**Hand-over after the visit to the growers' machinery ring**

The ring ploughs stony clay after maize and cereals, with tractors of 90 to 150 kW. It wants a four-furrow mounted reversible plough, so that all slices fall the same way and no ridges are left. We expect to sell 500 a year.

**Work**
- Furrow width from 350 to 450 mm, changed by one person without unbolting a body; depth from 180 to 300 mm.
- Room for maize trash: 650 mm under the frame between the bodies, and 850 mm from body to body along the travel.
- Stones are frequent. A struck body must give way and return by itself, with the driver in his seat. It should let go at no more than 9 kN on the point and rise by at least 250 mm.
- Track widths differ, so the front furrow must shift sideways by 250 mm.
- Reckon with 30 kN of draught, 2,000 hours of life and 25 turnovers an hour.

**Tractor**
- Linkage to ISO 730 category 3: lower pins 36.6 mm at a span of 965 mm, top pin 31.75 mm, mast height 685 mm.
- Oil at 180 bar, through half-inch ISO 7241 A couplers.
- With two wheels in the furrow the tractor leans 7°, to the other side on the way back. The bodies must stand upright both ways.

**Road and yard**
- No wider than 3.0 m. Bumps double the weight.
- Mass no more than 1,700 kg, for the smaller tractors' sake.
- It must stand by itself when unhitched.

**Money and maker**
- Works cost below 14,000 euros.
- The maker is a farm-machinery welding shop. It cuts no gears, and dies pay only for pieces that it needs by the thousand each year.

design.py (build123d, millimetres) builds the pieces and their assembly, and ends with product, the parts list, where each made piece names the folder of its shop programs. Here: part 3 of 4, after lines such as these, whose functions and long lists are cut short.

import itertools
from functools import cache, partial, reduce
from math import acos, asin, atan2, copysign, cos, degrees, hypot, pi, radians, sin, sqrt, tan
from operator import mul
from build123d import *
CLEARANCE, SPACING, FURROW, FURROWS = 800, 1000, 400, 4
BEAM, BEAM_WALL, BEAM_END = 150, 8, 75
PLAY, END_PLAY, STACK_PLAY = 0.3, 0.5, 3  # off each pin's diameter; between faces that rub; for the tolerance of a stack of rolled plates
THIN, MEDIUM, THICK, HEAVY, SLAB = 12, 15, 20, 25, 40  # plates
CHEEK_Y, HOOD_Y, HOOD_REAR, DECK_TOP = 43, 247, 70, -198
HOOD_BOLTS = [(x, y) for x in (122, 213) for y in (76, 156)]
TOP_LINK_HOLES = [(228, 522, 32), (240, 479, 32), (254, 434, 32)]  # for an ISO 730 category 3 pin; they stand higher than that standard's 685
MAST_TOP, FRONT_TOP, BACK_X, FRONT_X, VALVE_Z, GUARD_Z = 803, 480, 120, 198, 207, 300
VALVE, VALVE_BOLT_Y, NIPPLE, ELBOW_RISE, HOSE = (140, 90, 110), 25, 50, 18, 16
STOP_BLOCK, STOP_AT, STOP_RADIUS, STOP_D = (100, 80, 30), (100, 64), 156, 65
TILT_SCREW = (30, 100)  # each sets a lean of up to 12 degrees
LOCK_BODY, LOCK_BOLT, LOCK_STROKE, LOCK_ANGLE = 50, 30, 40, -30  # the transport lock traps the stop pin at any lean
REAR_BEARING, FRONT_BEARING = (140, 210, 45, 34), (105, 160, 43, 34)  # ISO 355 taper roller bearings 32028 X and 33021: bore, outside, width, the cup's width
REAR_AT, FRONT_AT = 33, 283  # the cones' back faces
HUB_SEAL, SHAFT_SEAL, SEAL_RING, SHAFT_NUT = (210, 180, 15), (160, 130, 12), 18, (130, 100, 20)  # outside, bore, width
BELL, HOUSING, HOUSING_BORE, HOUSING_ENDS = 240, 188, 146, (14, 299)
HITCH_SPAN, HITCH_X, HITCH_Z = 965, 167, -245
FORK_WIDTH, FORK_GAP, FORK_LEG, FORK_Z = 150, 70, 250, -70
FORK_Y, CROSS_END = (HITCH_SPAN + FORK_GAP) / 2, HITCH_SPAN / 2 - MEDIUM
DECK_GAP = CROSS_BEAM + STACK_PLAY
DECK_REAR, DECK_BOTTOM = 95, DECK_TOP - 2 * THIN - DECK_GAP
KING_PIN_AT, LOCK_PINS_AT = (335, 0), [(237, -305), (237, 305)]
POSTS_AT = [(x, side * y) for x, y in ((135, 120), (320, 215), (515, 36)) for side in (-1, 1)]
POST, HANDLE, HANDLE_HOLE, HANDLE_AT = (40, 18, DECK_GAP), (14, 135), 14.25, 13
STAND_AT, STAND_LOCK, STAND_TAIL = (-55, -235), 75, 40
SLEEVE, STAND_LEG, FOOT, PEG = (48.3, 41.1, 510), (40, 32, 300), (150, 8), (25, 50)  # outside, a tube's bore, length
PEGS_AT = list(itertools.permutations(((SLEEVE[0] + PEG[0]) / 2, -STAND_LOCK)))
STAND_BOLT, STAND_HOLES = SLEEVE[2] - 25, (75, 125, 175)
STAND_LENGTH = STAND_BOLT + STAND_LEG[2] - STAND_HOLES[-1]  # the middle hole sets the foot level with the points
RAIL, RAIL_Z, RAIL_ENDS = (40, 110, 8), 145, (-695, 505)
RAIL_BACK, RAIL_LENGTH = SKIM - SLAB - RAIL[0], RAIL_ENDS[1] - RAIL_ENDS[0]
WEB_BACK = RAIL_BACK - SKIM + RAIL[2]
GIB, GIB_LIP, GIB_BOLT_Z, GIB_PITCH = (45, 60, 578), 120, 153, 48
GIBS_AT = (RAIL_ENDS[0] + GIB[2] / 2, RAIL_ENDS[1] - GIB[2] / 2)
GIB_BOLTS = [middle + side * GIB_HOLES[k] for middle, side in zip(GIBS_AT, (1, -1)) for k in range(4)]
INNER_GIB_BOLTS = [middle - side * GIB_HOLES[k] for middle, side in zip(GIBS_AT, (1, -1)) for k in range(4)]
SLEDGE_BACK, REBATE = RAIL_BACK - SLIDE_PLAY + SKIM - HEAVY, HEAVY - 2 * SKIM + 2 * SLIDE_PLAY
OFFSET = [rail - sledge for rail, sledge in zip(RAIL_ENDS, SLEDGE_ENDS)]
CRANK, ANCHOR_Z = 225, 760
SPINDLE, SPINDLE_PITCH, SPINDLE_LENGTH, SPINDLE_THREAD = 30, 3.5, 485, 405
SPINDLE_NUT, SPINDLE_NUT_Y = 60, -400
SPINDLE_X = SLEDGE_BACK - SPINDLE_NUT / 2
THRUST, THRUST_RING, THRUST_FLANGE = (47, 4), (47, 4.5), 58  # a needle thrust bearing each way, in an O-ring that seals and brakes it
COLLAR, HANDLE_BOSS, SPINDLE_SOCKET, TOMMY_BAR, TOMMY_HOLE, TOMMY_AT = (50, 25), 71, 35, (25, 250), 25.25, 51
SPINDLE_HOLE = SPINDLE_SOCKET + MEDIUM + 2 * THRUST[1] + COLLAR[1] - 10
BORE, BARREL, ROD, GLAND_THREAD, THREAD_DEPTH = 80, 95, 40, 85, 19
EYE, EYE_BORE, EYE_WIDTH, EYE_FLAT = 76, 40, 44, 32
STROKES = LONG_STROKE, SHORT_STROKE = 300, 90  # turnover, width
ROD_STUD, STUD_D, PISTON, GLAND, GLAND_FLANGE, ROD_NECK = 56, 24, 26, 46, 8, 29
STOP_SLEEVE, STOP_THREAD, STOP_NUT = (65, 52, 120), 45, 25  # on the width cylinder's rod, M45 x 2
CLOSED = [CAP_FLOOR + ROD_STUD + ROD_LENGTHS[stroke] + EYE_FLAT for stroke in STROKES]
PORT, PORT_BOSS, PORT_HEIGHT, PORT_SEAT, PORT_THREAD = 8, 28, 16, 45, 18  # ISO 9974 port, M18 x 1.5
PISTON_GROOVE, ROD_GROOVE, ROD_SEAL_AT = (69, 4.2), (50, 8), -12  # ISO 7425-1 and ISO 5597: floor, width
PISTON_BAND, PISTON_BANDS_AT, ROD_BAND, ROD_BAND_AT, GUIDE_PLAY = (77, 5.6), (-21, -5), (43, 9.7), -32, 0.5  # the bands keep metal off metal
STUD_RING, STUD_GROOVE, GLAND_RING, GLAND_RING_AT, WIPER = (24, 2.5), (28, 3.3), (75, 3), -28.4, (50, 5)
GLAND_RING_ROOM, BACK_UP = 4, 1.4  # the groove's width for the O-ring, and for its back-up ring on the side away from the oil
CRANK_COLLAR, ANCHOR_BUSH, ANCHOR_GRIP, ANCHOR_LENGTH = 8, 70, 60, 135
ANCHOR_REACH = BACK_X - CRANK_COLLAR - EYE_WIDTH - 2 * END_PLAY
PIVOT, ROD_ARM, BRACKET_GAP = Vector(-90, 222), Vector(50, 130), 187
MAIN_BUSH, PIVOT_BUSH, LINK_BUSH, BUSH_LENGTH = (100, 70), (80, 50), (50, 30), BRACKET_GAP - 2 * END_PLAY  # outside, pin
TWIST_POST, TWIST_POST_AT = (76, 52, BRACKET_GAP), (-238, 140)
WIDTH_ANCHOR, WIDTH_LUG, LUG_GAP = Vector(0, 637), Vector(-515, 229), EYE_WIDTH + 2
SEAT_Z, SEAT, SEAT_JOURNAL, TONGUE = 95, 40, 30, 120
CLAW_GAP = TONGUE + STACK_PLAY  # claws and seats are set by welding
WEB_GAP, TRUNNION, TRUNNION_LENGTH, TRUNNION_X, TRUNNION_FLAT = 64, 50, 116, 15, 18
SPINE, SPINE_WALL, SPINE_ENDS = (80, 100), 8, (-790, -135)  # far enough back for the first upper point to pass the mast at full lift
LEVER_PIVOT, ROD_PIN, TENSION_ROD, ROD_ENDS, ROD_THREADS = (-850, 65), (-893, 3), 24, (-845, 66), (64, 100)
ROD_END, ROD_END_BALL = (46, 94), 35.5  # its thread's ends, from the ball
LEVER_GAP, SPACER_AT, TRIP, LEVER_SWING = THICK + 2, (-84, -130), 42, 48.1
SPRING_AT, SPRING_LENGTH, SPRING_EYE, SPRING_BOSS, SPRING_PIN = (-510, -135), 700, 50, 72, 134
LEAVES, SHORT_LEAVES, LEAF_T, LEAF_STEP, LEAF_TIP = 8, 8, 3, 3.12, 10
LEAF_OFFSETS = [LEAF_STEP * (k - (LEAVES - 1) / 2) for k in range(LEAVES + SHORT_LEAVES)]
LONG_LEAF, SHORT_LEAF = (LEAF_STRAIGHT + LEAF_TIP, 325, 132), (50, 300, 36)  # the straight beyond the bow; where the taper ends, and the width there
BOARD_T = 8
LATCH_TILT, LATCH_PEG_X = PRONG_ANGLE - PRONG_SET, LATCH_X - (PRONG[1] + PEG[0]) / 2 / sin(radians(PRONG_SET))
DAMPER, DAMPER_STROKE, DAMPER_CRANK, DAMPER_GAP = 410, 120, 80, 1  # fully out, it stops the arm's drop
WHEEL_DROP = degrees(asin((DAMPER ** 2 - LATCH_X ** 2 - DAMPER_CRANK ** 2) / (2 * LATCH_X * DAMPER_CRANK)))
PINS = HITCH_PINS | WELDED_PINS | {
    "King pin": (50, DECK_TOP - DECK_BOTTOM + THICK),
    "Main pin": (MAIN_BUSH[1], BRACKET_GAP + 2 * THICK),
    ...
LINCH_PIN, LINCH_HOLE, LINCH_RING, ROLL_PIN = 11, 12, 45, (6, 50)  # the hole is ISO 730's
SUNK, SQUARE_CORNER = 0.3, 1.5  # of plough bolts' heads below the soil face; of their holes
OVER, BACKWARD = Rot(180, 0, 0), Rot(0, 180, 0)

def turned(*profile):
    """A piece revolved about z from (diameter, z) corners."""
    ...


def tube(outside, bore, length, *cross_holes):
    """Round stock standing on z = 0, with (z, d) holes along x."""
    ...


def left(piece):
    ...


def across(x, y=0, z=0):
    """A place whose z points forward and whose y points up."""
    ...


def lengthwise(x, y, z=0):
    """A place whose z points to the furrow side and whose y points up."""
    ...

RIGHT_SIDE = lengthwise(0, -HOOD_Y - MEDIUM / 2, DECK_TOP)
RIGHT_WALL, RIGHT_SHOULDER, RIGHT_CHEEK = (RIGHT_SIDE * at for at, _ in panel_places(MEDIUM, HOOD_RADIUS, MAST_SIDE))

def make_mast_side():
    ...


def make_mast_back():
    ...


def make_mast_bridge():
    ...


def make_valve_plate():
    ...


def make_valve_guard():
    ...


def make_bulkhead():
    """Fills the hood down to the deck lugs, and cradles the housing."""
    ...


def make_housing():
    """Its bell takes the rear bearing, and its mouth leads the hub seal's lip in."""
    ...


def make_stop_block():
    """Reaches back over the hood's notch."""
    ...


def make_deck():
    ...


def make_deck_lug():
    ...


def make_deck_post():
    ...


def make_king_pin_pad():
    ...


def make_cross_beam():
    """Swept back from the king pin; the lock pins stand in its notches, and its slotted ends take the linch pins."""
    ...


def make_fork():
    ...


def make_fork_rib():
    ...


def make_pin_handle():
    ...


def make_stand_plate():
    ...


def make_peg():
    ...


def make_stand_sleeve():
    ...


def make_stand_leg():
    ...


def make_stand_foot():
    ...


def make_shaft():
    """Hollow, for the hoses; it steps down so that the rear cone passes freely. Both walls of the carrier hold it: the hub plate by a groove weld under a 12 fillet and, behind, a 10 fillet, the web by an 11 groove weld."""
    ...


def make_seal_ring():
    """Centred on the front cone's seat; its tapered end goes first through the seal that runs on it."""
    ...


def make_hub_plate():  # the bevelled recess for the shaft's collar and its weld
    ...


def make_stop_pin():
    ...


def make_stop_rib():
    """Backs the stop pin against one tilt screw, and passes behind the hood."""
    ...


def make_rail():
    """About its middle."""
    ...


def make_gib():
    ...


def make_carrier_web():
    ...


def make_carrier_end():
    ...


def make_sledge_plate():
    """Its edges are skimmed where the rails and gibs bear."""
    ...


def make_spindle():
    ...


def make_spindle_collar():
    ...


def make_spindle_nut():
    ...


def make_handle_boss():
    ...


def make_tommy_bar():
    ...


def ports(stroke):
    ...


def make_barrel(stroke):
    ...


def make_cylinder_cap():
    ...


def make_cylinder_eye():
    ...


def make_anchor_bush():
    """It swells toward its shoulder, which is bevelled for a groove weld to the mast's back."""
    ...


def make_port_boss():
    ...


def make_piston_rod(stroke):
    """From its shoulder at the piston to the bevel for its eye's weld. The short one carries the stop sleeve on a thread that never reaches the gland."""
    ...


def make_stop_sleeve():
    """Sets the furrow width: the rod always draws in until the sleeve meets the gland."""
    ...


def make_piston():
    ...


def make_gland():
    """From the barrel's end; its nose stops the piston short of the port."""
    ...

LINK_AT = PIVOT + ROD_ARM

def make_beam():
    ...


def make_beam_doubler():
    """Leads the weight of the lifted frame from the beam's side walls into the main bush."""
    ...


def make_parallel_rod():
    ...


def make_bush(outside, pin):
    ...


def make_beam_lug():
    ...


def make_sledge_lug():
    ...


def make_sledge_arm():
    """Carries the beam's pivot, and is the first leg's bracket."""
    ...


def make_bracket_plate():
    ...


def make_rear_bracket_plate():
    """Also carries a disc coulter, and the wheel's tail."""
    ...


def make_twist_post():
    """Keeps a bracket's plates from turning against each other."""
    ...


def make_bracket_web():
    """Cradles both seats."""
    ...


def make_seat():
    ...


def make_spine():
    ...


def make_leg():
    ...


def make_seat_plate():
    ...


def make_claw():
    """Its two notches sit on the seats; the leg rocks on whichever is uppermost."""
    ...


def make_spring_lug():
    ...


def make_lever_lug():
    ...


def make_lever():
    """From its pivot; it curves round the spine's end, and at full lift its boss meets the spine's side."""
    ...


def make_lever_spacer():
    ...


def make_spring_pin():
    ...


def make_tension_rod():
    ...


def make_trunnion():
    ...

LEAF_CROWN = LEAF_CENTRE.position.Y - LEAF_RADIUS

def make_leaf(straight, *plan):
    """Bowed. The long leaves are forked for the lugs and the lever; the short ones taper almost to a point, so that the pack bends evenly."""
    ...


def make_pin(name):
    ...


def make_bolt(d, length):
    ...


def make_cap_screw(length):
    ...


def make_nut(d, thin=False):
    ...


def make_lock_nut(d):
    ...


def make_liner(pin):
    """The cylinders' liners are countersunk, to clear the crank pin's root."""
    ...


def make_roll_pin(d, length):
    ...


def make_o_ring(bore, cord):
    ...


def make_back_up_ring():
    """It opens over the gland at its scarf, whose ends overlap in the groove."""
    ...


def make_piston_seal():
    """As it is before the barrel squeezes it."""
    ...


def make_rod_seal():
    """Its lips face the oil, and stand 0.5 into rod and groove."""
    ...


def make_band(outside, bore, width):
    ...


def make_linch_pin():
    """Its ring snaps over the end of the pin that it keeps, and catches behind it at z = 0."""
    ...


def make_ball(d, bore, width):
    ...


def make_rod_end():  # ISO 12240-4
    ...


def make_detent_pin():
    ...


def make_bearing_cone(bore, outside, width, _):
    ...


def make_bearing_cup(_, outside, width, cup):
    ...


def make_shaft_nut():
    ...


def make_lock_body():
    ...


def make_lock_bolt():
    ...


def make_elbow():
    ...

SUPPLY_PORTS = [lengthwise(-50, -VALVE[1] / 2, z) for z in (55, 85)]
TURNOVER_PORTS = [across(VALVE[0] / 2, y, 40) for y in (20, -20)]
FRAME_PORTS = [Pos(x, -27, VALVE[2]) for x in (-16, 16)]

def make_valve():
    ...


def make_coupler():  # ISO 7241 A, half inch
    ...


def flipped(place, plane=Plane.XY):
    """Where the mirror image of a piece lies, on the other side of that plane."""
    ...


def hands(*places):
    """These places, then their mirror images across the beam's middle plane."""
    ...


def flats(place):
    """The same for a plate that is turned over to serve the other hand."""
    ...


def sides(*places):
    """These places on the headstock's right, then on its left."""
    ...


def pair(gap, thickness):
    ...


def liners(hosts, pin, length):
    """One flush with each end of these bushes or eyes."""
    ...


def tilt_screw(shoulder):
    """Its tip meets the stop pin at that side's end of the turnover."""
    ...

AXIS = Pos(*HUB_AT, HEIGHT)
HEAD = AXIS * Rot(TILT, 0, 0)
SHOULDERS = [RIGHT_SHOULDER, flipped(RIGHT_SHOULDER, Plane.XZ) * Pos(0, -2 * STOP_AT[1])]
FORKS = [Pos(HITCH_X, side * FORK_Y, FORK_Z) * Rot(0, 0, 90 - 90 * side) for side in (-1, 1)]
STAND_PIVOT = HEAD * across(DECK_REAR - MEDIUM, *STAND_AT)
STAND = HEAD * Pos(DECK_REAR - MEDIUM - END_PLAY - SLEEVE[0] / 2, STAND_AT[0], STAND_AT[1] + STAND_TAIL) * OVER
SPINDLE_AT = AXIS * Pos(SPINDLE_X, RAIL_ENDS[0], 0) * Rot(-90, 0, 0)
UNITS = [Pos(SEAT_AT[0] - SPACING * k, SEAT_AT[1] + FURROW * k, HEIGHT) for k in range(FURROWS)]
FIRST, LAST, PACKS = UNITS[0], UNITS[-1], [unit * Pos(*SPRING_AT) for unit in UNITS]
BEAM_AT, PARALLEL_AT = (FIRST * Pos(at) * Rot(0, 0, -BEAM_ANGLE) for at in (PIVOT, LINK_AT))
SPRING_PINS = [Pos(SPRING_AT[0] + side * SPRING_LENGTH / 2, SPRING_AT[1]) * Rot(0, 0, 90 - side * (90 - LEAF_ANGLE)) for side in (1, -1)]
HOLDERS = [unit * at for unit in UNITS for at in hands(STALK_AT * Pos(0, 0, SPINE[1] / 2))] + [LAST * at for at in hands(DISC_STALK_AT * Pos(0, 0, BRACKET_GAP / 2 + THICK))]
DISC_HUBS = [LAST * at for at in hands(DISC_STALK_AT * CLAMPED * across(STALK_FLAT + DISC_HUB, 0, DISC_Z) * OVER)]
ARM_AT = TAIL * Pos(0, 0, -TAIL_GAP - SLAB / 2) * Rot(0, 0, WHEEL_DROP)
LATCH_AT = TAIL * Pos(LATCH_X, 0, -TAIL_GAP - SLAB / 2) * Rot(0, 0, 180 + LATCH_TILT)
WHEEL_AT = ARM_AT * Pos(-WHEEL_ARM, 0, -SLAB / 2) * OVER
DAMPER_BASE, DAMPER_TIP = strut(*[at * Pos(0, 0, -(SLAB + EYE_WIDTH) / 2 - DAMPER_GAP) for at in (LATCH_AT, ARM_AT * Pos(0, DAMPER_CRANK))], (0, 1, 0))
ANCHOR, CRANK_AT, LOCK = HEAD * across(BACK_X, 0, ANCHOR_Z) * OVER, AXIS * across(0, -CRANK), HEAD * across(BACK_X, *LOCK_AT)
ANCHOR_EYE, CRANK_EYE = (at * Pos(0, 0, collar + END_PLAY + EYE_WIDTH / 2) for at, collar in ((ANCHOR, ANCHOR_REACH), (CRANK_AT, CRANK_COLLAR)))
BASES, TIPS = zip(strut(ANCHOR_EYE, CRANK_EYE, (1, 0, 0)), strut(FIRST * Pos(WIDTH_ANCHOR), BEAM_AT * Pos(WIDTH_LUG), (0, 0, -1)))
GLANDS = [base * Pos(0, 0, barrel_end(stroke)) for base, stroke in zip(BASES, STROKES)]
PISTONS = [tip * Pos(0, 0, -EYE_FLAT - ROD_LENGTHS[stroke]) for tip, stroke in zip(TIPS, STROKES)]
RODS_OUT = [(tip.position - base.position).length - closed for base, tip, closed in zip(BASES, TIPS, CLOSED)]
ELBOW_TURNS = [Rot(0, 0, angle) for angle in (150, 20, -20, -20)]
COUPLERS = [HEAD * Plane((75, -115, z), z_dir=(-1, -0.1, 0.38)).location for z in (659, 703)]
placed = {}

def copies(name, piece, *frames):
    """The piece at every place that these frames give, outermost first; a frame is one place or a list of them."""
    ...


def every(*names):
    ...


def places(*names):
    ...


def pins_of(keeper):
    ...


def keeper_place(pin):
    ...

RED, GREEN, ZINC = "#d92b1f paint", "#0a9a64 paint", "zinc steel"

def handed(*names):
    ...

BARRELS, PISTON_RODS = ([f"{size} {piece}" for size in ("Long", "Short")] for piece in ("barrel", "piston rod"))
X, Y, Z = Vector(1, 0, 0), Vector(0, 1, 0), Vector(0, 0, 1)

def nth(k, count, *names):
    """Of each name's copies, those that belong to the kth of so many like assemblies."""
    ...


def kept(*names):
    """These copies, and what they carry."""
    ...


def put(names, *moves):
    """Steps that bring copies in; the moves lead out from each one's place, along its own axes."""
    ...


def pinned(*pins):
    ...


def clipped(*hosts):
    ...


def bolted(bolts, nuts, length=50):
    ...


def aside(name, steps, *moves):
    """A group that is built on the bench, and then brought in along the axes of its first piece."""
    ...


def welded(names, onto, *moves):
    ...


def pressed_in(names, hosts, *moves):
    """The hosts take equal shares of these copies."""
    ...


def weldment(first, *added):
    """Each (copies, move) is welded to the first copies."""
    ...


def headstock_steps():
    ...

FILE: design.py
def cylinder_steps(k, *moves):
    barrel, rod, eyes = every(*BARRELS)[k], every(*PISTON_RODS)[k], every("Cylinder eye")[k::2]
    own = partial(nth, k, 2)
    gland = put(own("Gland")) + put(own("Back-up ring"), -60 * Z) + put(own("Rod seal", "Gland seal"), -60 * Z) + put(own("Rod band"), -60 * Z) + pressed_in(own("Wiper"), own("Gland"))
    sleeve = put(["Stop sleeve-1"], -350 * Z) + put(["Set screw-1"], 20 * Z) if k else []
    inside = [*weldment([rod], (eyes[1:], -60 * Y)), *sleeve, *aside(f"gland {k + 1}", gland, -450 * Z),
              *[step for name in ("Stud seal", "Piston", "Piston seal", "Piston band") for step in put(own(name), -60 * Z)], *put(own("Piston nut"))]
    outside = weldment([barrel], (own("Port boss"), 60 * Z), (own("Cylinder cap"), -60 * Z)) + welded(eyes[:1], own("Cylinder cap"), -60 * Y)
    return aside(f"cylinder {k + 1}", outside + aside(f"piston rod {k + 1}", inside, 200 * Z) + put(own("Elbow")) + pressed_in(own("Liner 40"), eyes) + clipped(*eyes), *moves)


def carrier_steps():
    """The rear cone goes onto the bare shaft warm, before the headstock comes."""
    rails = every("Rail")
    carrier = [*weldment(["Hub plate-1"], (every("Shaft", "Stop pin"), 100 * Z), (["Crank pin-1"], -60 * Z), (rails, 60 * Y)), *welded(every("Stop rib"), ["Hub plate-1", "Stop pin-1"], 60 * Y),
               *welded(["Carrier web-1"], [*rails, "Shaft-1"], -60 * Z), *welded(every("Carrier end"), rails, -60 * X),
               *pressed_in(["Hub seal-1"], ["Shaft-1"], 320 * Z), *pressed_in(["Rear cone-1"], ["Shaft-1"], 300 * Z)]
    spindle = [*weldment(["Handle boss-1"], (["Spindle-1"], 60 * Z), (["Tommy bar-1"], 170 * Z)), *put(nth(1, 2, "Thrust cage", "Thrust race"), -460 * Z), *put(["Thrust seal-2"], -460 * Z)]
    collar = [*put(["Spindle collar-1"]), *put(nth(0, 2, "Thrust cage", "Thrust race"), -20 * Z), *put(["Thrust seal-1"], -20 * Z)]
    return [*aside("carrier", carrier, 200 * Z), *put(every("Gib"), 60 * Y), *put(every("Gib bolt", "Inner gib bolt"), 75 * Z), *aside("collar", collar, -100 * X),
            *aside("spindle", spindle, 500 * Z), *pressed_in(["Roll pin-1"], ["Spindle-1"], -60 * Z), *cylinder_steps(0, 60 * Y), *clipped("Crank pin-1")]


def bracket_plates(k):
    return every("Sledge arm", "Bracket plate", "Rear bracket plate")[2 * k:2 * k + 2]


def bracket_steps(k):
    (lower, upper), webs, seats = bracket_plates(k), nth(k, FURROWS, "Bracket web"), nth(k, FURROWS, "Seat")
    posts = every("Twist post")[k - 1:k] if k else []
    steps = weldment([lower], (webs, 60 * Y), (posts, 60 * Z)) + welded([upper], webs + posts)
    return steps + [step for seat, side in zip(seats, (lower, upper)) for step in welded([seat], [side, *webs], -60 * X)]


def wheel_steps():
    arm = [*weldment(["Wheel arm-1"], (["Arm pin-1"], -60 * Z)), *put(["Damper pin-1"], 110 * Z), *put(every("Wheel spindle", "Wheel hub"), 90 * Z), *put(["Wheel nut-1"])]
    return [*aside("wheel arm", arm, -230 * Z), *aside("latch", put(["Depth latch-1"]) + put(every("Depth nut")) + put(every("Depth screw"), 100 * Z), -110 * Z),
            *put(every("Damper tube", "Damper rod"), 60 * Y), *clipped("Arm pin-1", "Latch pin-1", "Damper pin-1"), *put(every("Rim", "Tyre"), 200 * Z), *put(every("Wheel bolt"))]


def frame_steps():
    sledge, *brackets = map(bracket_steps, range(FURROWS))
    *bushes, tail_bush = every("Pivot bush")
    doublers, sides_of_tail, linings = every("Beam doubler"), every("Tail plate"), every("Liner 50")
    sledge += welded(["Sledge plate-1"], every("Sledge arm")) + welded(every("Sledge lug", "Spindle nut"), ["Sledge plate-1"], -60 * X)
    brackets[-1] += [*welded(sides_of_tail, every("Rear bracket plate"), -200 * X), *welded(["Tail-1"], sides_of_tail, -200 * X), *welded([tail_bush], ["Tail-1"], 200 * Z),
                     *welded(["Latch pin-1"], ["Tail-1"], -100 * Z), *welded(["Latch peg-1"], ["Tail-1"]), *pressed_in(linings[-2:], [tail_bush])]
    beam = [*weldment(["Beam-1"], (doublers, 60 * Z), (bushes, 190 * Z), (every("Beam lug"), 60 * Y)), *welded(["Main bush-1"], [*doublers, "Beam-1"], 190 * Z),
            *pressed_in(every("Liner 70"), ["Main bush-1"], 70 * Z), *pressed_in(linings[:-2], bushes)]
    link = weldment(["Parallel rod-1"], (every("Link bush"), 120 * Z)) + pressed_in(every("Liner 30"), every("Link bush"))
    return [
        *aside("sledge", sledge), *aside("beam", beam, -400 * X), *aside("parallel rod", link, -200 * X, 250 * Y),
        *[step for name, steps in zip(BRACKETS[1:], brackets) for step in aside(name, steps, *[-400 * Y] if name != BRACKETS[-1] else [-100 * X, -100 * X - 500 * Y])],
        *pinned(*every("Main pin", "Pivot pin", "Link pin")), *cylinder_steps(1, 150 * X), *pinned(*every("Cylinder pin")), *wheel_steps()]


def clamped(k):
    return put(every("Clamp nut")[k:k + 1], 15 * Z) + put(every("Clamp screw")[k:k + 1], 35 * Z)


def body_steps(k):
    """One of the eight bodies is bolted together in a jig, and then to its leg."""
    own, hand = partial(nth, k, 2 * FURROWS), lambda *names: nth(k // 2, FURROWS, *handed(*names)[k % 2::2])
    body = [*weldment(own("Frog side"), (hand("frog saddle"), 60 * Z)), *welded(own("Frog seat"), own("Frog side") + hand("frog saddle"), -60 * Y),
            *put(own("Stay"), -60 * X), *put(hand("share", "landside", "mouldboard", "knife")), *put(hand("point", "shin")),
            *put(own("Share nut", "Knife nut", "Point nut", "Heel nut", "Board nut"), 15 * Z), *put(own("Share bolt", "Knife bolt", "Point bolt", "Heel bolt", "Board bolt"))]
    skimmer = [*weldment([every("Socket")[len(HOLDERS) + k]], (own("Skimmer rib"), 60 * X)), *welded(hand("skimmer saddle"), own("Skimmer rib")),
               *put(hand("skimmer board", "skimmer share")), *bolted(own("Skimmer bolt"), own("Skimmer nut")), *put(own("Skimmer stalk"), -190 * Z), *clamped(len(HOLDERS) + k)]
    return [*aside(f"skimmer {k + 1}", skimmer, 145 * Z), *clamped(k),
            *aside(f"body {k + 1}", body, 120 * X - 250 * Y), *put(own("Leg nut"), -100 * X), *put(own("Leg bolt"), 100 * Z)]


def holder_steps(*numbers):
    return [step for k in numbers for step in aside(f"holder {k}", weldment([f"Holder foot-{k}"], ([f"Socket-{k}"], 60 * Z)))]


def leg_steps(k):
    own = partial(nth, k, FURROWS)
    lever = weldment(own("Lever")[:1], (own("Lever spacer"), 60 * Z)) + welded(own("Lever")[1:], own("Lever spacer"))
    pack = [step for leaf in own("Long leaf", "Short leaf") for step in put([leaf], 100 * Y)] + bolted(own("Centre bolt"), own("Centre nut"), 90)
    # Spine, legs, lugs and claws are quenched and tempered as one, once welded
    unit = [*weldment(own("Spine"), (own("Leg", "Spring lug"), -60 * Y), (own("Lever lug"), 60 * Y), (own("Seat plate"), 60 * Z)),
            *welded(own("Claw"), own("Seat plate"), 60 * X), *pressed_in(own("Liner 25"), own("Lever lug")),
            *aside(f"tension rod {k + 1}", put(own("Tension rod")) + put(own("Rod end nut", "Jam nut"), -100 * Z) + put(own("Rod end", "Rod end ball"), -60 * X), -970 * Z),
            *aside(f"lever {k + 1}", lever, -150 * X), *pinned(*own("Lever pin")),
            *holder_steps(2 * k + 1, 2 * k + 2), *bolted(own("Holder bolt"), own("Holder nut"), 160),
            *aside(f"leaf pack {k + 1}", pack, -100 * Y), *put(own("Spring pin"), 140 * Z), *put(own("Pin screw"), 20 * Z)]
    return [*put(own("Trunnion"), 120 * Z), *aside(f"leg {k + 1}", unit, -120 * X), *put(own("Preload nut"), 120 * Z, 300 * Y), *body_steps(2 * k), *body_steps(2 * k + 1)]


def assembly_steps():
    stalks = [put(nth(k, 2, "Disc stalk")) + put(nth(k, 2, "Disc spindle", "Disc hub"), -40 * Z) for k in (0, 1)]
    return [
        *frame_steps(), *holder_steps(2 * FURROWS + 1, 2 * FURROWS + 2), *put(every("Foot bolt")), *aside("disc 1", stalks[0], 150 * Z), *aside("disc 2", stalks[1], 150 * Z),
        *clamped(2 * FURROWS), *clamped(2 * FURROWS + 1), *put(every("Disc")), *put(every("Disc bolt")),
        *[step for k in range(FURROWS) for step in leg_steps(k)], *put(every("Amber reflector"), -60 * Y),
        *carrier_steps(), *aside("headstock", headstock_steps(), 350 * X), *put(["Front cone-1"], -100 * Z), *pressed_in(["Shaft seal-1"], ["Housing-1"]),
        *put(["Seal ring-1"]), *put(["Shaft nut-1"]), *pinned("Anchor pin-1"), *put(every("Coupler"))]


# How things move


def moving_bodies():
    # Pins and balls that turn freely count with one of the parts that they join
    # Tilt and depth screws, stalks, skimmers, preload nuts and the stand's leg are set with a spanner, and count as fixed
    bodies = {
        "headstock": [],
        "stand": every("Stand sleeve", "Stand leg", "Stand foot", "Stand bolt", "Stand nut"),
        "detent pin": every("Detent pin"),
        "transport lock": every("Lock bolt"),
        "carrier": every("Hub plate", "Shaft", "Rear cone", "Front cone", "Hub seal", "Seal ring", "Shaft nut", "Stop pin", "Stop rib", "Rail", "Carrier web", "Carrier end", "Thrust race", "Gib", "Gib bolt", "Inner gib bolt") + kept("Crank pin-1"),
        "spindle": every("Spindle", "Roll pin", "Spindle collar", "Thrust cage", "Thrust seal", "Handle boss", "Tommy bar"),
        "beam": every("Beam", "Beam doubler", "Beam lug", "Main bush", "Liner 70") + every("Pivot bush")[:-1] + every("Liner 50")[:-2] + kept("Cylinder pin-2"),
        "parallel rod": every("Parallel rod", "Link bush", "Liner 30"),
        "width stop": every("Stop sleeve", "Set screw"),
        "wheel arm": kept(*every("Wheel arm", "Arm pin", "Damper pin", "Wheel spindle", "Wheel nut")),
        "wheel": every("Wheel hub", "Wheel bolt", "Rim", "Tyre"),
        "depth latch": every("Depth latch", "Depth screw", "Depth nut"),
        "damper tube": every("Damper tube"),
        "damper rod": every("Damper rod"),
    }
    for k, bracket in enumerate(BRACKETS):
        front, rear = (nth(2 * k + end, 2 * FURROWS, "Spring pin", "Pin screw") for end in (0, 1))
        bodies[bracket] = bracket_plates(k) + kept(*nth(k, FURROWS, "Bracket web", "Seat", "Link pin"), *([f"Pivot pin-{k}", f"Twist post-{k}"] if k else ["Main pin-1"]))
        bodies[f"lever {k + 1}"] = rear + kept(*nth(k, FURROWS, "Lever", "Lever spacer", "Lever pin", "Rod end ball"))
        bodies[f"tension rod {k + 1}"] = nth(k, FURROWS, "Tension rod", "Rod end", "Rod end nut", "Trunnion", "Preload nut", "Jam nut")
        bodies[f"leg {k + 1}"] = front + nth(
            k, FURROWS, "Spine", "Leg", "Seat plate", "Claw", "Spring lug", "Lever lug", "Liner 25", "Long leaf", "Short leaf", "Frog side", "Frog seat", "Stay", "Skimmer stalk", "Skimmer rib",
            *SOIL_PARTS, *handed("frog saddle", "skimmer saddle"), *[f"{use} {part}" for use in ("Centre", "Leg", "Share", "Knife", "Point", "Heel", "Board", "Holder", "Skimmer") for part in ("bolt", "nut")])
        for n in (2 * k + 1, 2 * k + 2):
            bodies[f"leg {k + 1}"] += [f"Holder foot-{n}", *[f"{name}-{m}" for name in CLAMP for m in (n, len(HOLDERS) + n)]]
    for k, name in enumerate(CYLINDERS):
        base, tip = (kept(eye) + nth(2 * k + n, 4, "Liner 40") for n, eye in enumerate(every("Cylinder eye")[k::2]))
        bodies[f"{name} barrel"] = [every(*BARRELS)[k], *base, *nth(k, 2, "Cylinder cap", "Port boss", "Elbow", "Gland", "Gland seal", "Back-up ring", "Rod seal", "Rod band", "Wiper")]
        bodies[f"{name} rod"] = [every(*PISTON_RODS)[k], *tip, *nth(k, 2, "Piston", "Piston nut", "Piston seal", "Piston band", "Stud seal")]
    for k in (0, 1):
        bodies[f"lock pin {k + 1}"], bodies[f"coupler {k + 1}"] = kept(f"Lock pin-{k + 1}"), [f"Coupler-{k + 1}"]
        bodies[f"disc {k + 1}"] = nth(k, 2, "Disc", "Disc hub", "Disc bolt")
        bodies[BRACKETS[-1]] += [f"{name}-{2 * FURROWS + k + 1}" for name in ("Holder foot", *CLAMP)]
    bodies["sledge"] += every("Sledge plate", "Spindle nut", "Sledge lug") + kept("Cylinder pin-1")
    bodies[BRACKETS[-1]] += kept(*every("Tail", "Tail plate", "Latch pin", "Latch peg", "Foot bolt", "Disc stalk", "Disc spindle")) + every("Pivot bush")[-1:] + every("Liner 50")[-2:]
    bodies[f"leg {FURROWS - 1}"] += every("Amber reflector")
    return bodies


def joint(kind, moves, on, place, axis, **more):
    return {"name": moves, "type": kind, "on": on, "moves": moves, "at": tuple(place.position), "axis": tuple(axis), **more}


def loop(first, second, place, axis, **more):
    return {"between": [first, second], "at": tuple(place.position), "axis": tuple(axis), **more}


def stop(name, at, *between):
    return {"joint": name, "at": at, "between": between}


def swing(k, pivot, axis):
    """How far the kth cylinder's stroke turns what it drives, each way."""
    base, tip = (arm - axis * arm.dot(axis) for arm in (at[k].position - pivot.position for at in (BASES, TIPS)))
    drawn = base.get_signed_angle(tip, axis)
    ends = [acos((base.length ** 2 + tip.length ** 2 - (CLOSED[k] + n * STROKES[k]) ** 2) / (2 * base.length * tip.length)) for n in (0, 1)]
    return sorted(copysign(degrees(end), drawn) - drawn for end in ends)


def mechanism():
    # Oil that the valve's pilot checks trap holds each cylinder
    # Barrels and tension rods rock only as far as their loops take them, not all round
    (widest, narrowest), out = swing(1, BEAM_AT, Z), RODS_OUT[1]
    backed_off = {"width stop": 180 * out}
    joints = [
        joint("slide", "detent pin", "headstock", placed["Detent pin-1"], -X, range=[0, 80], comes_out=True),
        joint("hinge", "stand", "headstock", STAND_PIVOT, -X, range=[0, 90], after={"detent pin": 80}, holds_by=["Detent pin-1", "Stand sleeve-1"]),
        joint("slide", "transport lock", "headstock", LOCK, X, range=[0, LOCK_STROKE], holds_by=["Lock bolt-1", "Lock body-1"]),
        joint("hinge", "carrier", "headstock", AXIS, -X, name="turnover", range=[0, 180], after={"transport lock": LOCK_STROKE}, holds_by=["Piston seal-1", "Long barrel-1"]),
        joint("hinge", "spindle", "carrier", SPINDLE_AT, Y, range=[-360 * end / SPINDLE_PITCH for end in reversed(OFFSET)], holds_by=["Thrust seal-1", "Carrier end-1"]),
        joint("slide", "sledge", "carrier", SPINDLE_AT, Y, range=OFFSET),
        joint("hinge", "beam", "sledge", BEAM_AT, Z, range=[widest, narrowest], after=backed_off),
        joint("hinge", "parallel rod", "sledge", PARALLEL_AT, Z, range=[widest, narrowest], after=backed_off),
        *[joint("hinge", bracket, "beam", unit * Pos(PIVOT), Z, range=[-narrowest, -widest], after=backed_off) for bracket, unit in zip(BRACKETS[1:], UNITS[1:])],
        *[joint("hinge", f"disc {k + 1}", BRACKETS[-1], hub, Y) for k, hub in enumerate(DISC_HUBS)],
        *[joint("hinge", f"{name.lower()} {k + 1}", "headstock", at, at.z_axis.direction, slack=name == "Coupler") for name in ("Lock pin", "Coupler") for k, at in enumerate(places(name))],  # a coupler hangs on its hose
        joint("hinge", "depth latch", BRACKETS[-1], LATCH_AT, Y, range=[0, 2 * LATCH_TILT], holds_by="load"),  # it falls over as the frame turns
        joint("hinge", "wheel arm", BRACKETS[-1], ARM_AT, Y, range=[0, 2 * WHEEL_DROP], after={"depth latch": LATCH_TILT}, holds_by="load"),
        joint("hinge", "damper tube", BRACKETS[-1], DAMPER_BASE, Y),
        joint("slide", "damper rod", "damper tube", DAMPER_TIP, -DAMPER_BASE.z_axis.direction, range=[0, DAMPER_STROKE], after={"depth latch": LATCH_TILT}),
        joint("hinge", "wheel", "wheel arm", WHEEL_AT, Y)]
    loops = [loop("parallel rod", bracket, unit * Pos(LINK_AT), Z) for bracket, unit in zip(BRACKETS[1:], UNITS[1:])] + [loop("damper rod", "wheel arm", DAMPER_TIP, Y)]
    stops = [
        *[stop("transport lock", at, "Lock bolt-1", "Lock body-1") for at in (0, LOCK_STROKE)],
        *[stop("damper rod", at, "Damper rod-1", "Damper tube-1") for at in (0, DAMPER_STROKE)], *[stop("depth latch", at, "Depth latch-1", "Latch peg-1") for at in (0, 2 * LATCH_TILT)],
        stop("width rod", -out, "Short piston rod-1", "Cylinder cap-2"), stop("width rod", SHORT_STROKE - out, "Piston-2", "Gland-2"),
        *[stop("stand", at, "Stand sleeve-1", peg) for at, peg in zip((0, 90), every("Stand peg"))],
        stop("turnover", 0, "Stop pin-1", "Tilt screw-2"), stop("turnover", 180, "Stop pin-1", "Tilt screw-1"),
        *[stop("sledge", at, "Sledge plate-1", end) for at, end in zip(OFFSET, every("Carrier end"))]]
    springs = []
    for k, (name, (on, drives, axis)) in enumerate(CYLINDERS.items()):
        ends = {"range": [-out, SHORT_STROKE - out], "after": backed_off, "holds_by": ["Piston seal-2", "Short barrel-1"]} if k else {}  # the tilt screws end the turnover
        joints += [joint("hinge", f"{name} barrel", on, BASES[k], axis), joint("slide", f"{name} rod", f"{name} barrel", GLANDS[k], BASES[k].z_axis.direction, **ends)]
        loops += [loop(f"{name} rod", drives, TIPS[k], axis)]
    joints += [joint("screw", "width stop", "width rod", GLANDS[1], BASES[1].z_axis.direction, pitch=2, range=[180 * (out - SHORT_STROKE), 180 * out],
                     after={"width rod": SHORT_STROKE - out}, holds_by=["Set screw-1", "Short piston rod-1"])]
    for k, (bracket, unit) in enumerate(zip(BRACKETS, UNITS)):
        leg, lever, rod = (f"{name} {k + 1}" for name in ("leg", "lever", "tension rod"))
        # The pack holds the leg on its seats until a stone lifts it; turned over, it rocks on the other seat, which is not listed
        joints += [joint("hinge", leg, bracket, unit * Pos(0, 0, SEAT_Z), Y, range=[0, TRIP], holds_by="load"), joint("hinge", lever, leg, unit * Pos(*LEVER_PIVOT), Z, range=[0, LEVER_SWING]),
                   joint("turn-slide", rod, bracket, unit * Pos(TRUNNION_X, ROD_PIN[1]), Y)]
        loops += [loop(rod, lever, unit * Pos(*ROD_PIN), Z, type="ball")]
        stops += [stop(leg, 0, f"Claw-{2 * k + 1}", f"Seat-{2 * k + 1}"), stop(leg, TRIP, f"Lever-{2 * k + 1}", f"Spine-{k + 1}")]
        front, rear = (tuple((unit * pin).position) for pin in SPRING_PINS)
        springs += [{"copy": leaf, "from": [leg, front], "to": [lever, rear]} for leaf in nth(k, FURROWS, "Long leaf", "Short leaf")]
    return {"joints": joints, "loops": loops, "stops": stops, "springs": springs}


def hose(d, *stations, finish="black rubber"):
    """It runs smoothly through (body, point) stations; a place in lieu of a point is a fitting, whose z faces the hose."""
    points = [at if isinstance(at, Vector) else at.position for _, at in stations]
    through = []
    for k, (body, at) in enumerate(stations):
        way = points[min(k + 1, len(points) - 1)] - points[max(k - 1, 0)] if isinstance(at, Vector) else at.z_axis.direction * (-1 if k else 1)
        through.append([body, tuple(points[k]), tuple(way.normalized())])
    return {"d": d, "finish": finish, "through": through}


def route(body, frame, *points):
    return [(body, (frame * Pos(*point)).position) for point in points]


def hoses():
    """Two from the tractor to the valve, and two from the valve to each cylinder; the frame's two run through the shaft."""
    supply, turnover, frame = ([("headstock", placed["Valve-1"] * at * Pos(0, 0, NIPPLE)) for at in ports] for ports in (SUPPLY_PORTS, TURNOVER_PORTS, FRAME_PORTS))
    elbows = [(f"{name} barrel", placed[elbow] * lengthwise(0, -NIPPLE, ELBOW_RISE)) for k, name in enumerate(CYLINDERS) for elbow in nth(k, 2, "Elbow")]
    found = [hose(4, *route("carrier", AXIS, (-153, -713, -112), (-160, -722, -165), (-188, -720, -218), (-205, -720, -180), (-160, -713, -116)))]
    for k in (0, 1):
        head = HEAD * Pos(k * HOSE, 0)
        up_the_mast = route("headstock", head, (285, -80, 72), (287, -108, 105), (272, -100, 185), (255, -85, 303), (252, -85, 482), (212, -100, 572 + 22 * k))
        found += [hose(HOSE, supply[k], *up_the_mast, (f"coupler {k + 1}", COUPLERS[k] * Pos(0, 0, -25) * OVER)),
                  hose(HOSE, turnover[k], *route("headstock", head, (215, 135, 250), (160, 80, 340), (150, 76, 480), (115, 84, 600)), *route("turnover barrel", BASES[0], (95, 50, 175 + 50 * k)), elbows[k])]
    for k, y in enumerate((-HOSE / 2, HOSE / 2)):
        head, carrier, sledge = (place * Pos(0, y, 0) for place in (HEAD, AXIS, FIRST))
        way = [*route("headstock", head, (450, -10, 240), (444, -40, 305), (395, -100, 225), *HOSE_LOOP, (400, 0, 10), (350, 0, 0), (300, 0, 0)), *route("carrier", carrier, (-20, 0, 0), (-70, 0, 0)),
               # This loop lies free, and gives the slack for the sledge's travel
               *route("sledge", sledge * Pos(0, 0, y), (85, 310, 0), (62, 470, 15), (55, 535, 85), (60, 490, 200), (120, 350, 220), (135, 50, 218), (110, -160, 224), (30, -60, 185), (20, 150, 150),
                      (-20, 480, 150), (60, 640, 110), (65, 720, 75))]
        found += [hose(HOSE, frame[k], *way, elbows[2 + k])]
    wrap, band = route("headstock", HEAD, *HOSE_LOOP), route("headstock", HEAD, *HOSE_BAND)
    return [*found, hose(2 * HOSE + 4, *wrap), hose(2 * HOSE + 9, *band, finish=ZINC)]


HOSE_LOOP = [(340, -125, 135), (322, -135, 70), (328, -125, -13), (361, -115, -82), (415, -100, -107), (465, -70, -55), (480, -40, 20), (450, -12, 35)]
HOSE_BAND = [(323, -134, 80), (321, -135, 60)]
PRESSURE, DRAUGHT, TRIP_FORCE, WHEEL_LOAD = 180, 30000, 8600, 7000  # bar, N, N, N
ROAD_LOAD, ROAD_LOAD_AT = 25500, BEAM_AT * Pos(-2520, 0, BEAM / 2)  # all that the lifted beam carries, on a bump of 2 g
PULL = round(PRESSURE / 10 * pi / 4 * (BORE ** 2 - ROD ** 2))

SOIL_PARTS = handed("mouldboard", "shin", "share", "point", "knife", "landside", "skimmer board", "skimmer share")
CLAMP = ("Socket", "Clamp screw", "Clamp nut")
BRACKETS = ["sledge", *[f"bracket {k + 1}" for k in range(1, FURROWS)]]
CYLINDERS = {"turnover": ("headstock", "carrier", X), "width": ("sledge", "beam", Z)}


if __name__ == "__main__":
    sunk, board_nut = Pos(0, 0, -SUNK), Pos(0, 0, -2 * BOARD_T) * OVER
    assembly = Compound(children=[
        *copies("Right mast side", make_mast_side(), HEAD, RIGHT_SIDE),  # Right mast side
        *copies("Left mast side", left(make_mast_side()), HEAD, flipped(RIGHT_SIDE, Plane.XZ)),  # Left mast side
        *copies("Mast back", make_mast_back(), HEAD, across(BACK_X + HEAVY / 2)),  # Mast back
        *copies("Mast bridge", make_mast_bridge(), HEAD, across(BACK_X + ANCHOR_GRIP - MEDIUM / 2, 0, ANCHOR_Z)),  # Mast bridge
        *copies("Valve plate", make_valve_plate(), HEAD, across(FRONT_X + HEAVY / 2)),  # Valve plate
        *copies("Valve guard", make_valve_guard(), HEAD, Pos(FRONT_X + HEAVY, 0, GUARD_Z - 8) * Rot(0, 0, -90)),  # Valve guard
        *copies("Bulkhead", make_bulkhead(), HEAD, [across(x + HEAVY / 2) for x in (BACK_X, FRONT_X)]),  # Bulkhead
        *copies("Housing", make_housing(), HEAD, across(0)),  # Housing
        *copies("Stop block", make_stop_block(), HEAD, SHOULDERS, Pos(*STOP_AT, (MEDIUM + STOP_BLOCK[2]) / 2)),  # Stop block
        *copies("Lock body", make_lock_body(), LOCK),  # Lock body
        *copies("Lock bolt", make_lock_bolt(), LOCK),  # Lock bolt
        *copies("Tilt screw", make_bolt(*TILT_SCREW), HEAD, [tilt_screw(at) for at in SHOULDERS]),  # Tilt screw
        *copies("Tilt lock nut", make_nut(TILT_SCREW[0], thin=True), places("Stop block"), Pos(0, 0, STOP_BLOCK[2] / 2)),  # Tilt lock nut
        *copies("White reflector", turned((0, 0), (84, 0), (84, 5), (78, 7), (0, 7)), HEAD, RIGHT_CHEEK, Pos(170, 606, MEDIUM / 2)),  # White reflector
        *copies("Valve", make_valve(), HEAD, across(FRONT_X + HEAVY, 0, VALVE_Z)),  # Valve
        *copies("Valve bolt", make_cap_screw(130), places("Valve"), [Pos(side * VALVE_BOLT_Y, 0, VALVE[2]) for side in (-1, 1)]),  # Valve bolt
        *copies("Coupler", make_coupler(), COUPLERS),  # Coupler
        *copies("Deck", make_deck(), HEAD, [Pos(0, 0, DECK_TOP - THIN / 2), Pos(0, 0, DECK_BOTTOM + THIN / 2)]),  # Deck
        *copies("Deck lug", make_deck_lug(), HEAD, lengthwise(0, 0, DECK_TOP), pair(2 * (HOOD_Y - HEAVY), HEAVY)),  # Deck lug
        *copies("Hood bolt", make_bolt(20, 40), HEAD, sides(*[RIGHT_WALL * Pos(*at, MEDIUM / 2) for at in HOOD_BOLTS])),  # Hood bolt
        *copies("Deck post", make_deck_post(), HEAD, [Pos(*at, DECK_BOTTOM + THIN) for at in POSTS_AT]),  # Deck post
        *copies("Deck bolt", make_bolt(16, 100), places("Deck post"), Pos(0, 0, DECK_GAP + THIN)),  # Deck bolt
        *copies("Deck nut", make_lock_nut(16), places("Deck post"), Pos(0, 0, -THIN) * OVER),  # Deck nut
        *copies("King pin pad", make_king_pin_pad(), HEAD, Pos(*KING_PIN_AT, DECK_BOTTOM - THICK)),  # King pin pad
        *copies("Cross beam", make_cross_beam(), HEAD, Pos(0, 0, (DECK_TOP + DECK_BOTTOM) / 2)),  # Cross beam
        *copies("Fork", make_fork(), HEAD, [Pos(at.position) for at in FORKS]),  # Fork
        *copies("Fork rib", make_fork_rib(), HEAD, FORKS, across(0)),  # Fork rib
        *copies("King pin", make_pin("King pin"), HEAD, Pos(*KING_PIN_AT, DECK_TOP)),  # King pin
        *copies("Lock pin", make_pin("Lock pin"), HEAD, [Pos(*at, DECK_TOP) for at in LOCK_PINS_AT]),  # Lock pin
        *copies("Top link pin", make_pin("Top link pin"), HEAD, RIGHT_CHEEK, Pos(*TOP_LINK_HOLES[0][:2], MEDIUM / 2) * Rot(0, 0, 90)),  # Top link pin
        *copies("Lower link pin", make_pin("Lower link pin"), HEAD, sides(lengthwise(HITCH_X, -FORK_Y - FORK_GAP / 2 - MEDIUM, HITCH_Z) * Rot(0, 0, -90))),  # Lower link pin
        *copies("Pin handle", make_pin_handle(), places("Lower link pin"), across(-24, 0, HANDLE_AT)),  # Pin handle
        *copies("Lower link ball", make_ball(64, 37, 45), places("Lower link pin"), Pos(0, 0, -MEDIUM - FORK_GAP / 2)),  # Lower link ball
        *copies("Linch pin", make_linch_pin(), map(keeper_place, pins_of("Linch pin"))),  # Linch pin
        *copies("Stand plate", make_stand_plate(), STAND_PIVOT, Pos(0, 0, MEDIUM / 2)),  # Stand plate
        *copies("Stand peg", make_peg(), STAND_PIVOT, [Pos(*at, MEDIUM - 3) for at in PEGS_AT], OVER),  # Stand peg
        *copies("Stand pin", make_pin("Stand pin"), STAND_PIVOT, Pos(0, 0, MEDIUM - PINS["Stand pin"][1]) * OVER),  # Stand pin
        *copies("Detent pin", make_detent_pin(), places("Stand pin"), Pos(0, STAND_LOCK)),  # Detent pin
        *copies("Stand sleeve", make_stand_sleeve(), STAND),  # Stand sleeve
        *copies("Stand leg", make_stand_leg(), STAND, Pos(0, 0, STAND_LENGTH - STAND_LEG[2])),  # Stand leg
        *copies("Stand foot", make_stand_foot(), STAND, Pos(0, 0, STAND_LENGTH)),  # Stand foot
        *copies("Stand bolt", make_bolt(12, 65), STAND, across(SLEEVE[0] / 2, 0, STAND_BOLT)),  # Stand bolt
        *copies("Stand nut", make_lock_nut(12), STAND, across(-SLEEVE[0] / 2, 0, STAND_BOLT) * OVER),  # Stand nut
        *copies("Rear cone", make_bearing_cone(*REAR_BEARING), AXIS, across(REAR_AT)),  # Rear cone
        *copies("Rear cup", make_bearing_cup(*REAR_BEARING), places("Rear cone")),  # Rear cup
        *copies("Front cone", make_bearing_cone(*FRONT_BEARING), AXIS, across(FRONT_AT) * OVER),  # Front cone
        *copies("Front cup", make_bearing_cup(*FRONT_BEARING), places("Front cone")),  # Front cup
        *copies("Hub seal", tube(*HUB_SEAL), AXIS, across(REAR_AT - 2 - HUB_SEAL[2])),  # Hub seal
        *copies("Shaft seal", tube(*SHAFT_SEAL), AXIS, across(HOUSING_ENDS[1] - SHAFT_SEAL[2])),  # Shaft seal
        *copies("Seal ring", make_seal_ring(), AXIS, across(FRONT_AT)),  # Seal ring
        *copies("Shaft", make_shaft(), AXIS, across(0)),  # Shaft
        *copies("Shaft nut", make_shaft_nut(), AXIS, across(FRONT_AT + SEAL_RING)),  # Shaft nut
        *copies("Hub plate", make_hub_plate(), AXIS, across(-SLAB / 2)),  # Hub plate
        *copies("Stop pin", make_stop_pin(), AXIS, across(-SLAB, STOP_RADIUS)),  # Stop pin
        *copies("Stop rib", make_stop_rib(), AXIS, flats(lengthwise(0, STOP_RADIUS, STOP_D / 2))),  # Stop rib
        *copies("Rail", make_rail(), AXIS, across(-SLAB - RAIL[0] / 2, sum(RAIL_ENDS) / 2), [Location(), Rot(0, 0, 180)], Pos(0, RAIL_Z)),  # Rail
        *copies("Carrier web", make_carrier_web(), AXIS, across(WEB_BACK + THIN / 2)),  # Carrier web
        *copies("Carrier end", make_carrier_end(), AXIS, [lengthwise(SPINDLE_X, y + copysign(MEDIUM / 2, y)) for y in RAIL_ENDS]),  # Carrier end
        *copies("Gib", make_gib(), AXIS, [across(RAIL_BACK, y) for y in GIBS_AT], [Location(), Rot(0, 0, 180)], Pos(0, GIB_BOLT_Z)),  # Gib
        *copies("Gib bolt", make_bolt(16, 70), AXIS, hands(*[across(-SLAB, y, GIB_BOLT_Z) for y in GIB_BOLTS])),  # Gib bolt
        *copies("Inner gib bolt", make_bolt(16, 70), AXIS, hands(*[across(-SLAB, y, GIB_BOLT_Z) for y in INNER_GIB_BOLTS])),  # Inner gib bolt
        *copies("Spindle", make_spindle(), SPINDLE_AT, Pos(0, 0, -MEDIUM - THRUST[1] - SPINDLE_SOCKET)),  # Spindle
        *copies("Thrust race", tube(THRUST[0], SPINDLE + PLAY, THRUST[1] / 2), SPINDLE_AT, [Location(), Pos(0, 0, -MEDIUM) * OVER]),  # Thrust race
        *copies("Thrust cage", tube(THRUST[0], SPINDLE + PLAY, THRUST[1] / 2), places("Thrust race"), Pos(0, 0, THRUST[1] / 2)),  # Thrust cage
        *copies("Thrust seal", make_o_ring(*THRUST_RING), places("Thrust cage")),  # Thrust seal
        *copies("Spindle collar", make_spindle_collar(), SPINDLE_AT, Pos(0, 0, THRUST[1])),  # Spindle collar
        *copies("Roll pin", make_roll_pin(*ROLL_PIN), places("Spindle"), across(0, 0, SPINDLE_HOLE)),  # Roll pin
        *copies("Handle boss", make_handle_boss(), SPINDLE_AT, Pos(0, 0, -MEDIUM - THRUST[1]) * OVER),  # Handle boss
        *copies("Tommy bar", make_tommy_bar(), places("Handle boss"), across(-TOMMY_BAR[1] / 2, 0, TOMMY_AT)),  # Tommy bar
        *copies("Sledge plate", make_sledge_plate(), AXIS, across(SLEDGE_BACK + HEAVY / 2)),  # Sledge plate
        *copies("Spindle nut", make_spindle_nut(), AXIS, lengthwise(SPINDLE_X, SPINDLE_NUT_Y)),  # Spindle nut
        *copies("Sledge lug", make_sledge_lug(), FIRST, Pos(WIDTH_ANCHOR), pair(LUG_GAP, THICK)),  # Sledge lug
        *copies("Sledge arm", make_sledge_arm(), FIRST, pair(BRACKET_GAP, THICK)),  # Sledge arm
        *copies("Bracket plate", make_bracket_plate(), UNITS[1:-1], pair(BRACKET_GAP, THICK)),  # Bracket plate
        *copies("Rear bracket plate", make_rear_bracket_plate(), LAST, pair(BRACKET_GAP, THICK)),  # Rear bracket plate
        *copies("Twist post", make_twist_post(), UNITS[1:], Pos(*TWIST_POST_AT, -BRACKET_GAP / 2)),  # Twist post
        *copies("Bracket web", make_bracket_web(), UNITS, lengthwise(0, 0), pair(WEB_GAP, MEDIUM)),  # Bracket web
        *copies("Seat", make_seat(), UNITS, hands(lengthwise(0, 0, -SEAT_Z))),  # Seat
        *copies("Beam", make_beam(), BEAM_AT),  # Beam
        *copies("Beam doubler", make_beam_doubler(), BEAM_AT, hands(Pos(0, 0, (BEAM + THIN) / 2))),  # Beam doubler
        *copies("Beam lug", make_beam_lug(), BEAM_AT, Pos(WIDTH_LUG), pair(LUG_GAP, THICK)),  # Beam lug
        *copies("Main bush", make_bush(*MAIN_BUSH), FIRST, Pos(PIVOT)),  # Main bush
        *copies("Pivot bush", make_bush(*PIVOT_BUSH), [*[unit * Pos(PIVOT) for unit in UNITS[1:]], ARM_AT * Pos(0, 0, (SLAB + BUSH_LENGTH) / 2 + CRANK_COLLAR + END_PLAY)]),  # Pivot bush
        *copies("Parallel rod", make_parallel_rod(), PARALLEL_AT),  # Parallel rod
        *copies("Link bush", make_bush(*LINK_BUSH), UNITS, Pos(LINK_AT)),  # Link bush
        *copies("Liner 70", make_liner(70), liners(places("Main bush"), 70, BUSH_LENGTH)),  # Liner 70
        *copies("Liner 50", make_liner(50), liners(places("Pivot bush"), 50, BUSH_LENGTH)),  # Liner 50
        *copies("Liner 30", make_liner(30), liners(places("Link bush"), 30, BUSH_LENGTH)),  # Liner 30
        *copies("Main pin", make_pin("Main pin"), FIRST, Pos(PIVOT), Pos(0, 0, BRACKET_GAP / 2 + THICK)),  # Main pin
        *copies("Pivot pin", make_pin("Pivot pin"), UNITS[1:], Pos(PIVOT), Pos(0, 0, BRACKET_GAP / 2 + THICK)),  # Pivot pin
        *copies("Link pin", make_pin("Link pin"), UNITS, Pos(LINK_AT), Pos(0, 0, BRACKET_GAP / 2 + THICK)),  # Link pin
        *copies("Cylinder pin", make_pin("Cylinder pin"), [Pos(BASES[1].position), Pos(TIPS[1].position)], Pos(0, 0, LUG_GAP / 2 + THICK)),  # Cylinder pin
        *copies("Anchor bush", make_anchor_bush(), ANCHOR, Pos(0, 0, ANCHOR_REACH - ANCHOR_LENGTH)),  # Anchor bush
        *copies("Anchor pin", make_pin("Anchor pin"), ANCHOR_EYE, Pos(0, 0, EYE_WIDTH / 2 + END_PLAY)),  # Anchor pin
        *copies("Crank pin", make_pin("Crank pin"), CRANK_AT, OVER),  # Crank pin
        *copies("Long barrel", make_barrel(LONG_STROKE), BASES[0]),  # Long barrel
        *copies("Short barrel", make_barrel(SHORT_STROKE), BASES[1]),  # Short barrel
        *copies("Cylinder cap", make_cylinder_cap(), BASES),  # Cylinder cap
        *copies("Cylinder eye", make_cylinder_eye(), [*BASES, *[tip * OVER for tip in TIPS]], lengthwise(0, 0)),  # Cylinder eye
        *copies("Liner 40", make_liner(40), liners(places("Cylinder eye")[::2] + places("Cylinder eye")[1::2], 40, EYE_WIDTH)),  # Liner 40
        *copies("Port boss", make_port_boss(), [base * port for base, stroke in zip(BASES, STROKES) for port in ports(stroke)]),  # Port boss
        *copies("Elbow", make_elbow(), map(mul, places("Port boss"), ELBOW_TURNS), Pos(0, 0, PORT_HEIGHT)),  # Elbow
        *copies("Long piston rod", make_piston_rod(LONG_STROKE), PISTONS[0]),  # Long piston rod
        *copies("Short piston rod", make_piston_rod(SHORT_STROKE), PISTONS[1]),  # Short piston rod
        *copies("Stop sleeve", make_stop_sleeve(), GLANDS[1], Pos(0, 0, GLAND_FLANGE)),  # Stop sleeve

        *copies("Set screw", tube(8, 0, -12), places("Stop sleeve"), across(STOP_THREAD / 2 + 12, 0, STOP_SLEEVE[2] - STOP_NUT / 2)),  # Set screw
        *copies("Piston", make_piston(), PISTONS),  # Piston
        *copies("Piston nut", make_lock_nut(STUD_D), PISTONS, Pos(0, 0, -PISTON) * OVER),  # Piston nut
        *copies("Piston seal", make_piston_seal(), PISTONS, Pos(0, 0, -PISTON / 2)),  # Piston seal
        *copies("Piston band", make_band(BORE - 0.05, *PISTON_BAND), PISTONS, [Pos(0, 0, z) for z in PISTON_BANDS_AT]),  # Piston band
        *copies("Stud seal", make_o_ring(*STUD_RING), PISTONS, Pos(0, 0, -STUD_GROOVE[1] / 2)),  # Stud seal
        *copies("Gland", make_gland(), GLANDS),  # Gland
        *copies("Gland seal", make_o_ring(*GLAND_RING), GLANDS, Pos(0, 0, GLAND_RING_AT)),  # Gland seal
        *copies("Back-up ring", make_back_up_ring(), GLANDS, Pos(0, 0, GLAND_RING_AT + GLAND_RING_ROOM / 2)),  # Back-up ring
        *copies("Rod seal", make_rod_seal(), GLANDS, Pos(0, 0, ROD_SEAL_AT)),  # Rod seal
        *copies("Rod band", make_band(ROD_BAND[0], ROD + 0.05, ROD_BAND[1]), GLANDS, Pos(0, 0, ROD_BAND_AT)),  # Rod band
        *copies("Wiper", tube(WIPER[0], ROD, WIPER[1]), GLANDS, Pos(0, 0, GLAND_FLANGE - WIPER[1])),  # Wiper
        *copies("Spine", make_spine(), UNITS),  # Spine
        *copies("Leg", make_leg(), UNITS, flats(lengthwise(0, 0))),  # Leg
        *copies("Seat plate", make_seat_plate(), UNITS, across(SPINE_ENDS[1] + THICK / 2)),  # Seat plate
        *copies("Claw", make_claw(), UNITS, lengthwise(0, 0), pair(CLAW_GAP, THICK)),  # Claw
        *copies("Spring lug", make_spring_lug(), UNITS, Pos(SPRING_PINS[0].position), pair(LEVER_GAP, THIN)),  # Spring lug
        *copies("Lever lug", make_lever_lug(), UNITS, Pos(*LEVER_PIVOT)),  # Lever lug
        *copies("Liner 25", make_liner(25), places("Lever lug"), Pos(0, 0, -THICK / 2)),  # Liner 25
        *copies("Lever", make_lever(), UNITS, Pos(*LEVER_PIVOT), pair(LEVER_GAP, THIN)),  # Lever
        *copies("Lever spacer", make_lever_spacer(), places("Lever lug"), Pos(*SPACER_AT, -LEVER_GAP / 2)),  # Lever spacer
        *copies("Lever pin", make_pin("Lever pin"), UNITS, [Pos(*at, LEVER_GAP / 2 + THIN) for at in (LEVER_PIVOT, ROD_PIN)]),  # Lever pin
        *copies("Rod end", make_rod_end(), UNITS, Pos(*ROD_PIN)),  # Rod end
        *copies("Rod end ball", make_ball(ROD_END_BALL, PINS["Lever pin"][0], THICK), places("Rod end")),  # Rod end ball
        *copies("Rod end nut", make_nut(TENSION_ROD, thin=True), places("Rod end"), across(ROD_END[1])),  # Rod end nut
        *copies("Tension rod", make_tension_rod(), UNITS, across(ROD_ENDS[0], ROD_PIN[1])),  # Tension rod
        *copies("Trunnion", make_trunnion(), UNITS, lengthwise(TRUNNION_X, ROD_PIN[1])),  # Trunnion
        *copies("Preload nut", make_lock_nut(TENSION_ROD), UNITS, across(TRUNNION_X + TRUNNION_FLAT, ROD_PIN[1])),  # Preload nut
        *copies("Jam nut", make_nut(TENSION_ROD), UNITS, across(TRUNNION_X - TRUNNION_FLAT, ROD_PIN[1]) * OVER),  # Jam nut
        *copies("Long leaf", make_leaf(*LONG_LEAF), PACKS, [Pos(0, y) for y in LEAF_OFFSETS[:LEAVES]]),  # Long leaf
        *copies("Short leaf", make_leaf(*SHORT_LEAF), PACKS, [Pos(0, y) for y in LEAF_OFFSETS[LEAVES:]]),  # Short leaf
        *copies("Centre bolt", make_bolt(10, 65), PACKS, lengthwise(0, LEAF_CROWN + LEAF_OFFSETS[0] - LEAF_T / 2)),  # Centre bolt
        *copies("Centre nut", make_lock_nut(10), PACKS, lengthwise(0, LEAF_CROWN + LEAF_OFFSETS[-1] + LEAF_T / 2) * OVER),  # Centre nut
        *copies("Spring pin", make_spring_pin(), UNITS, SPRING_PINS),  # Spring pin
        *copies("Pin screw", make_cap_screw(12), places("Spring pin"), across((SPRING_EYE - PLAY) / 2)),  # Pin screw
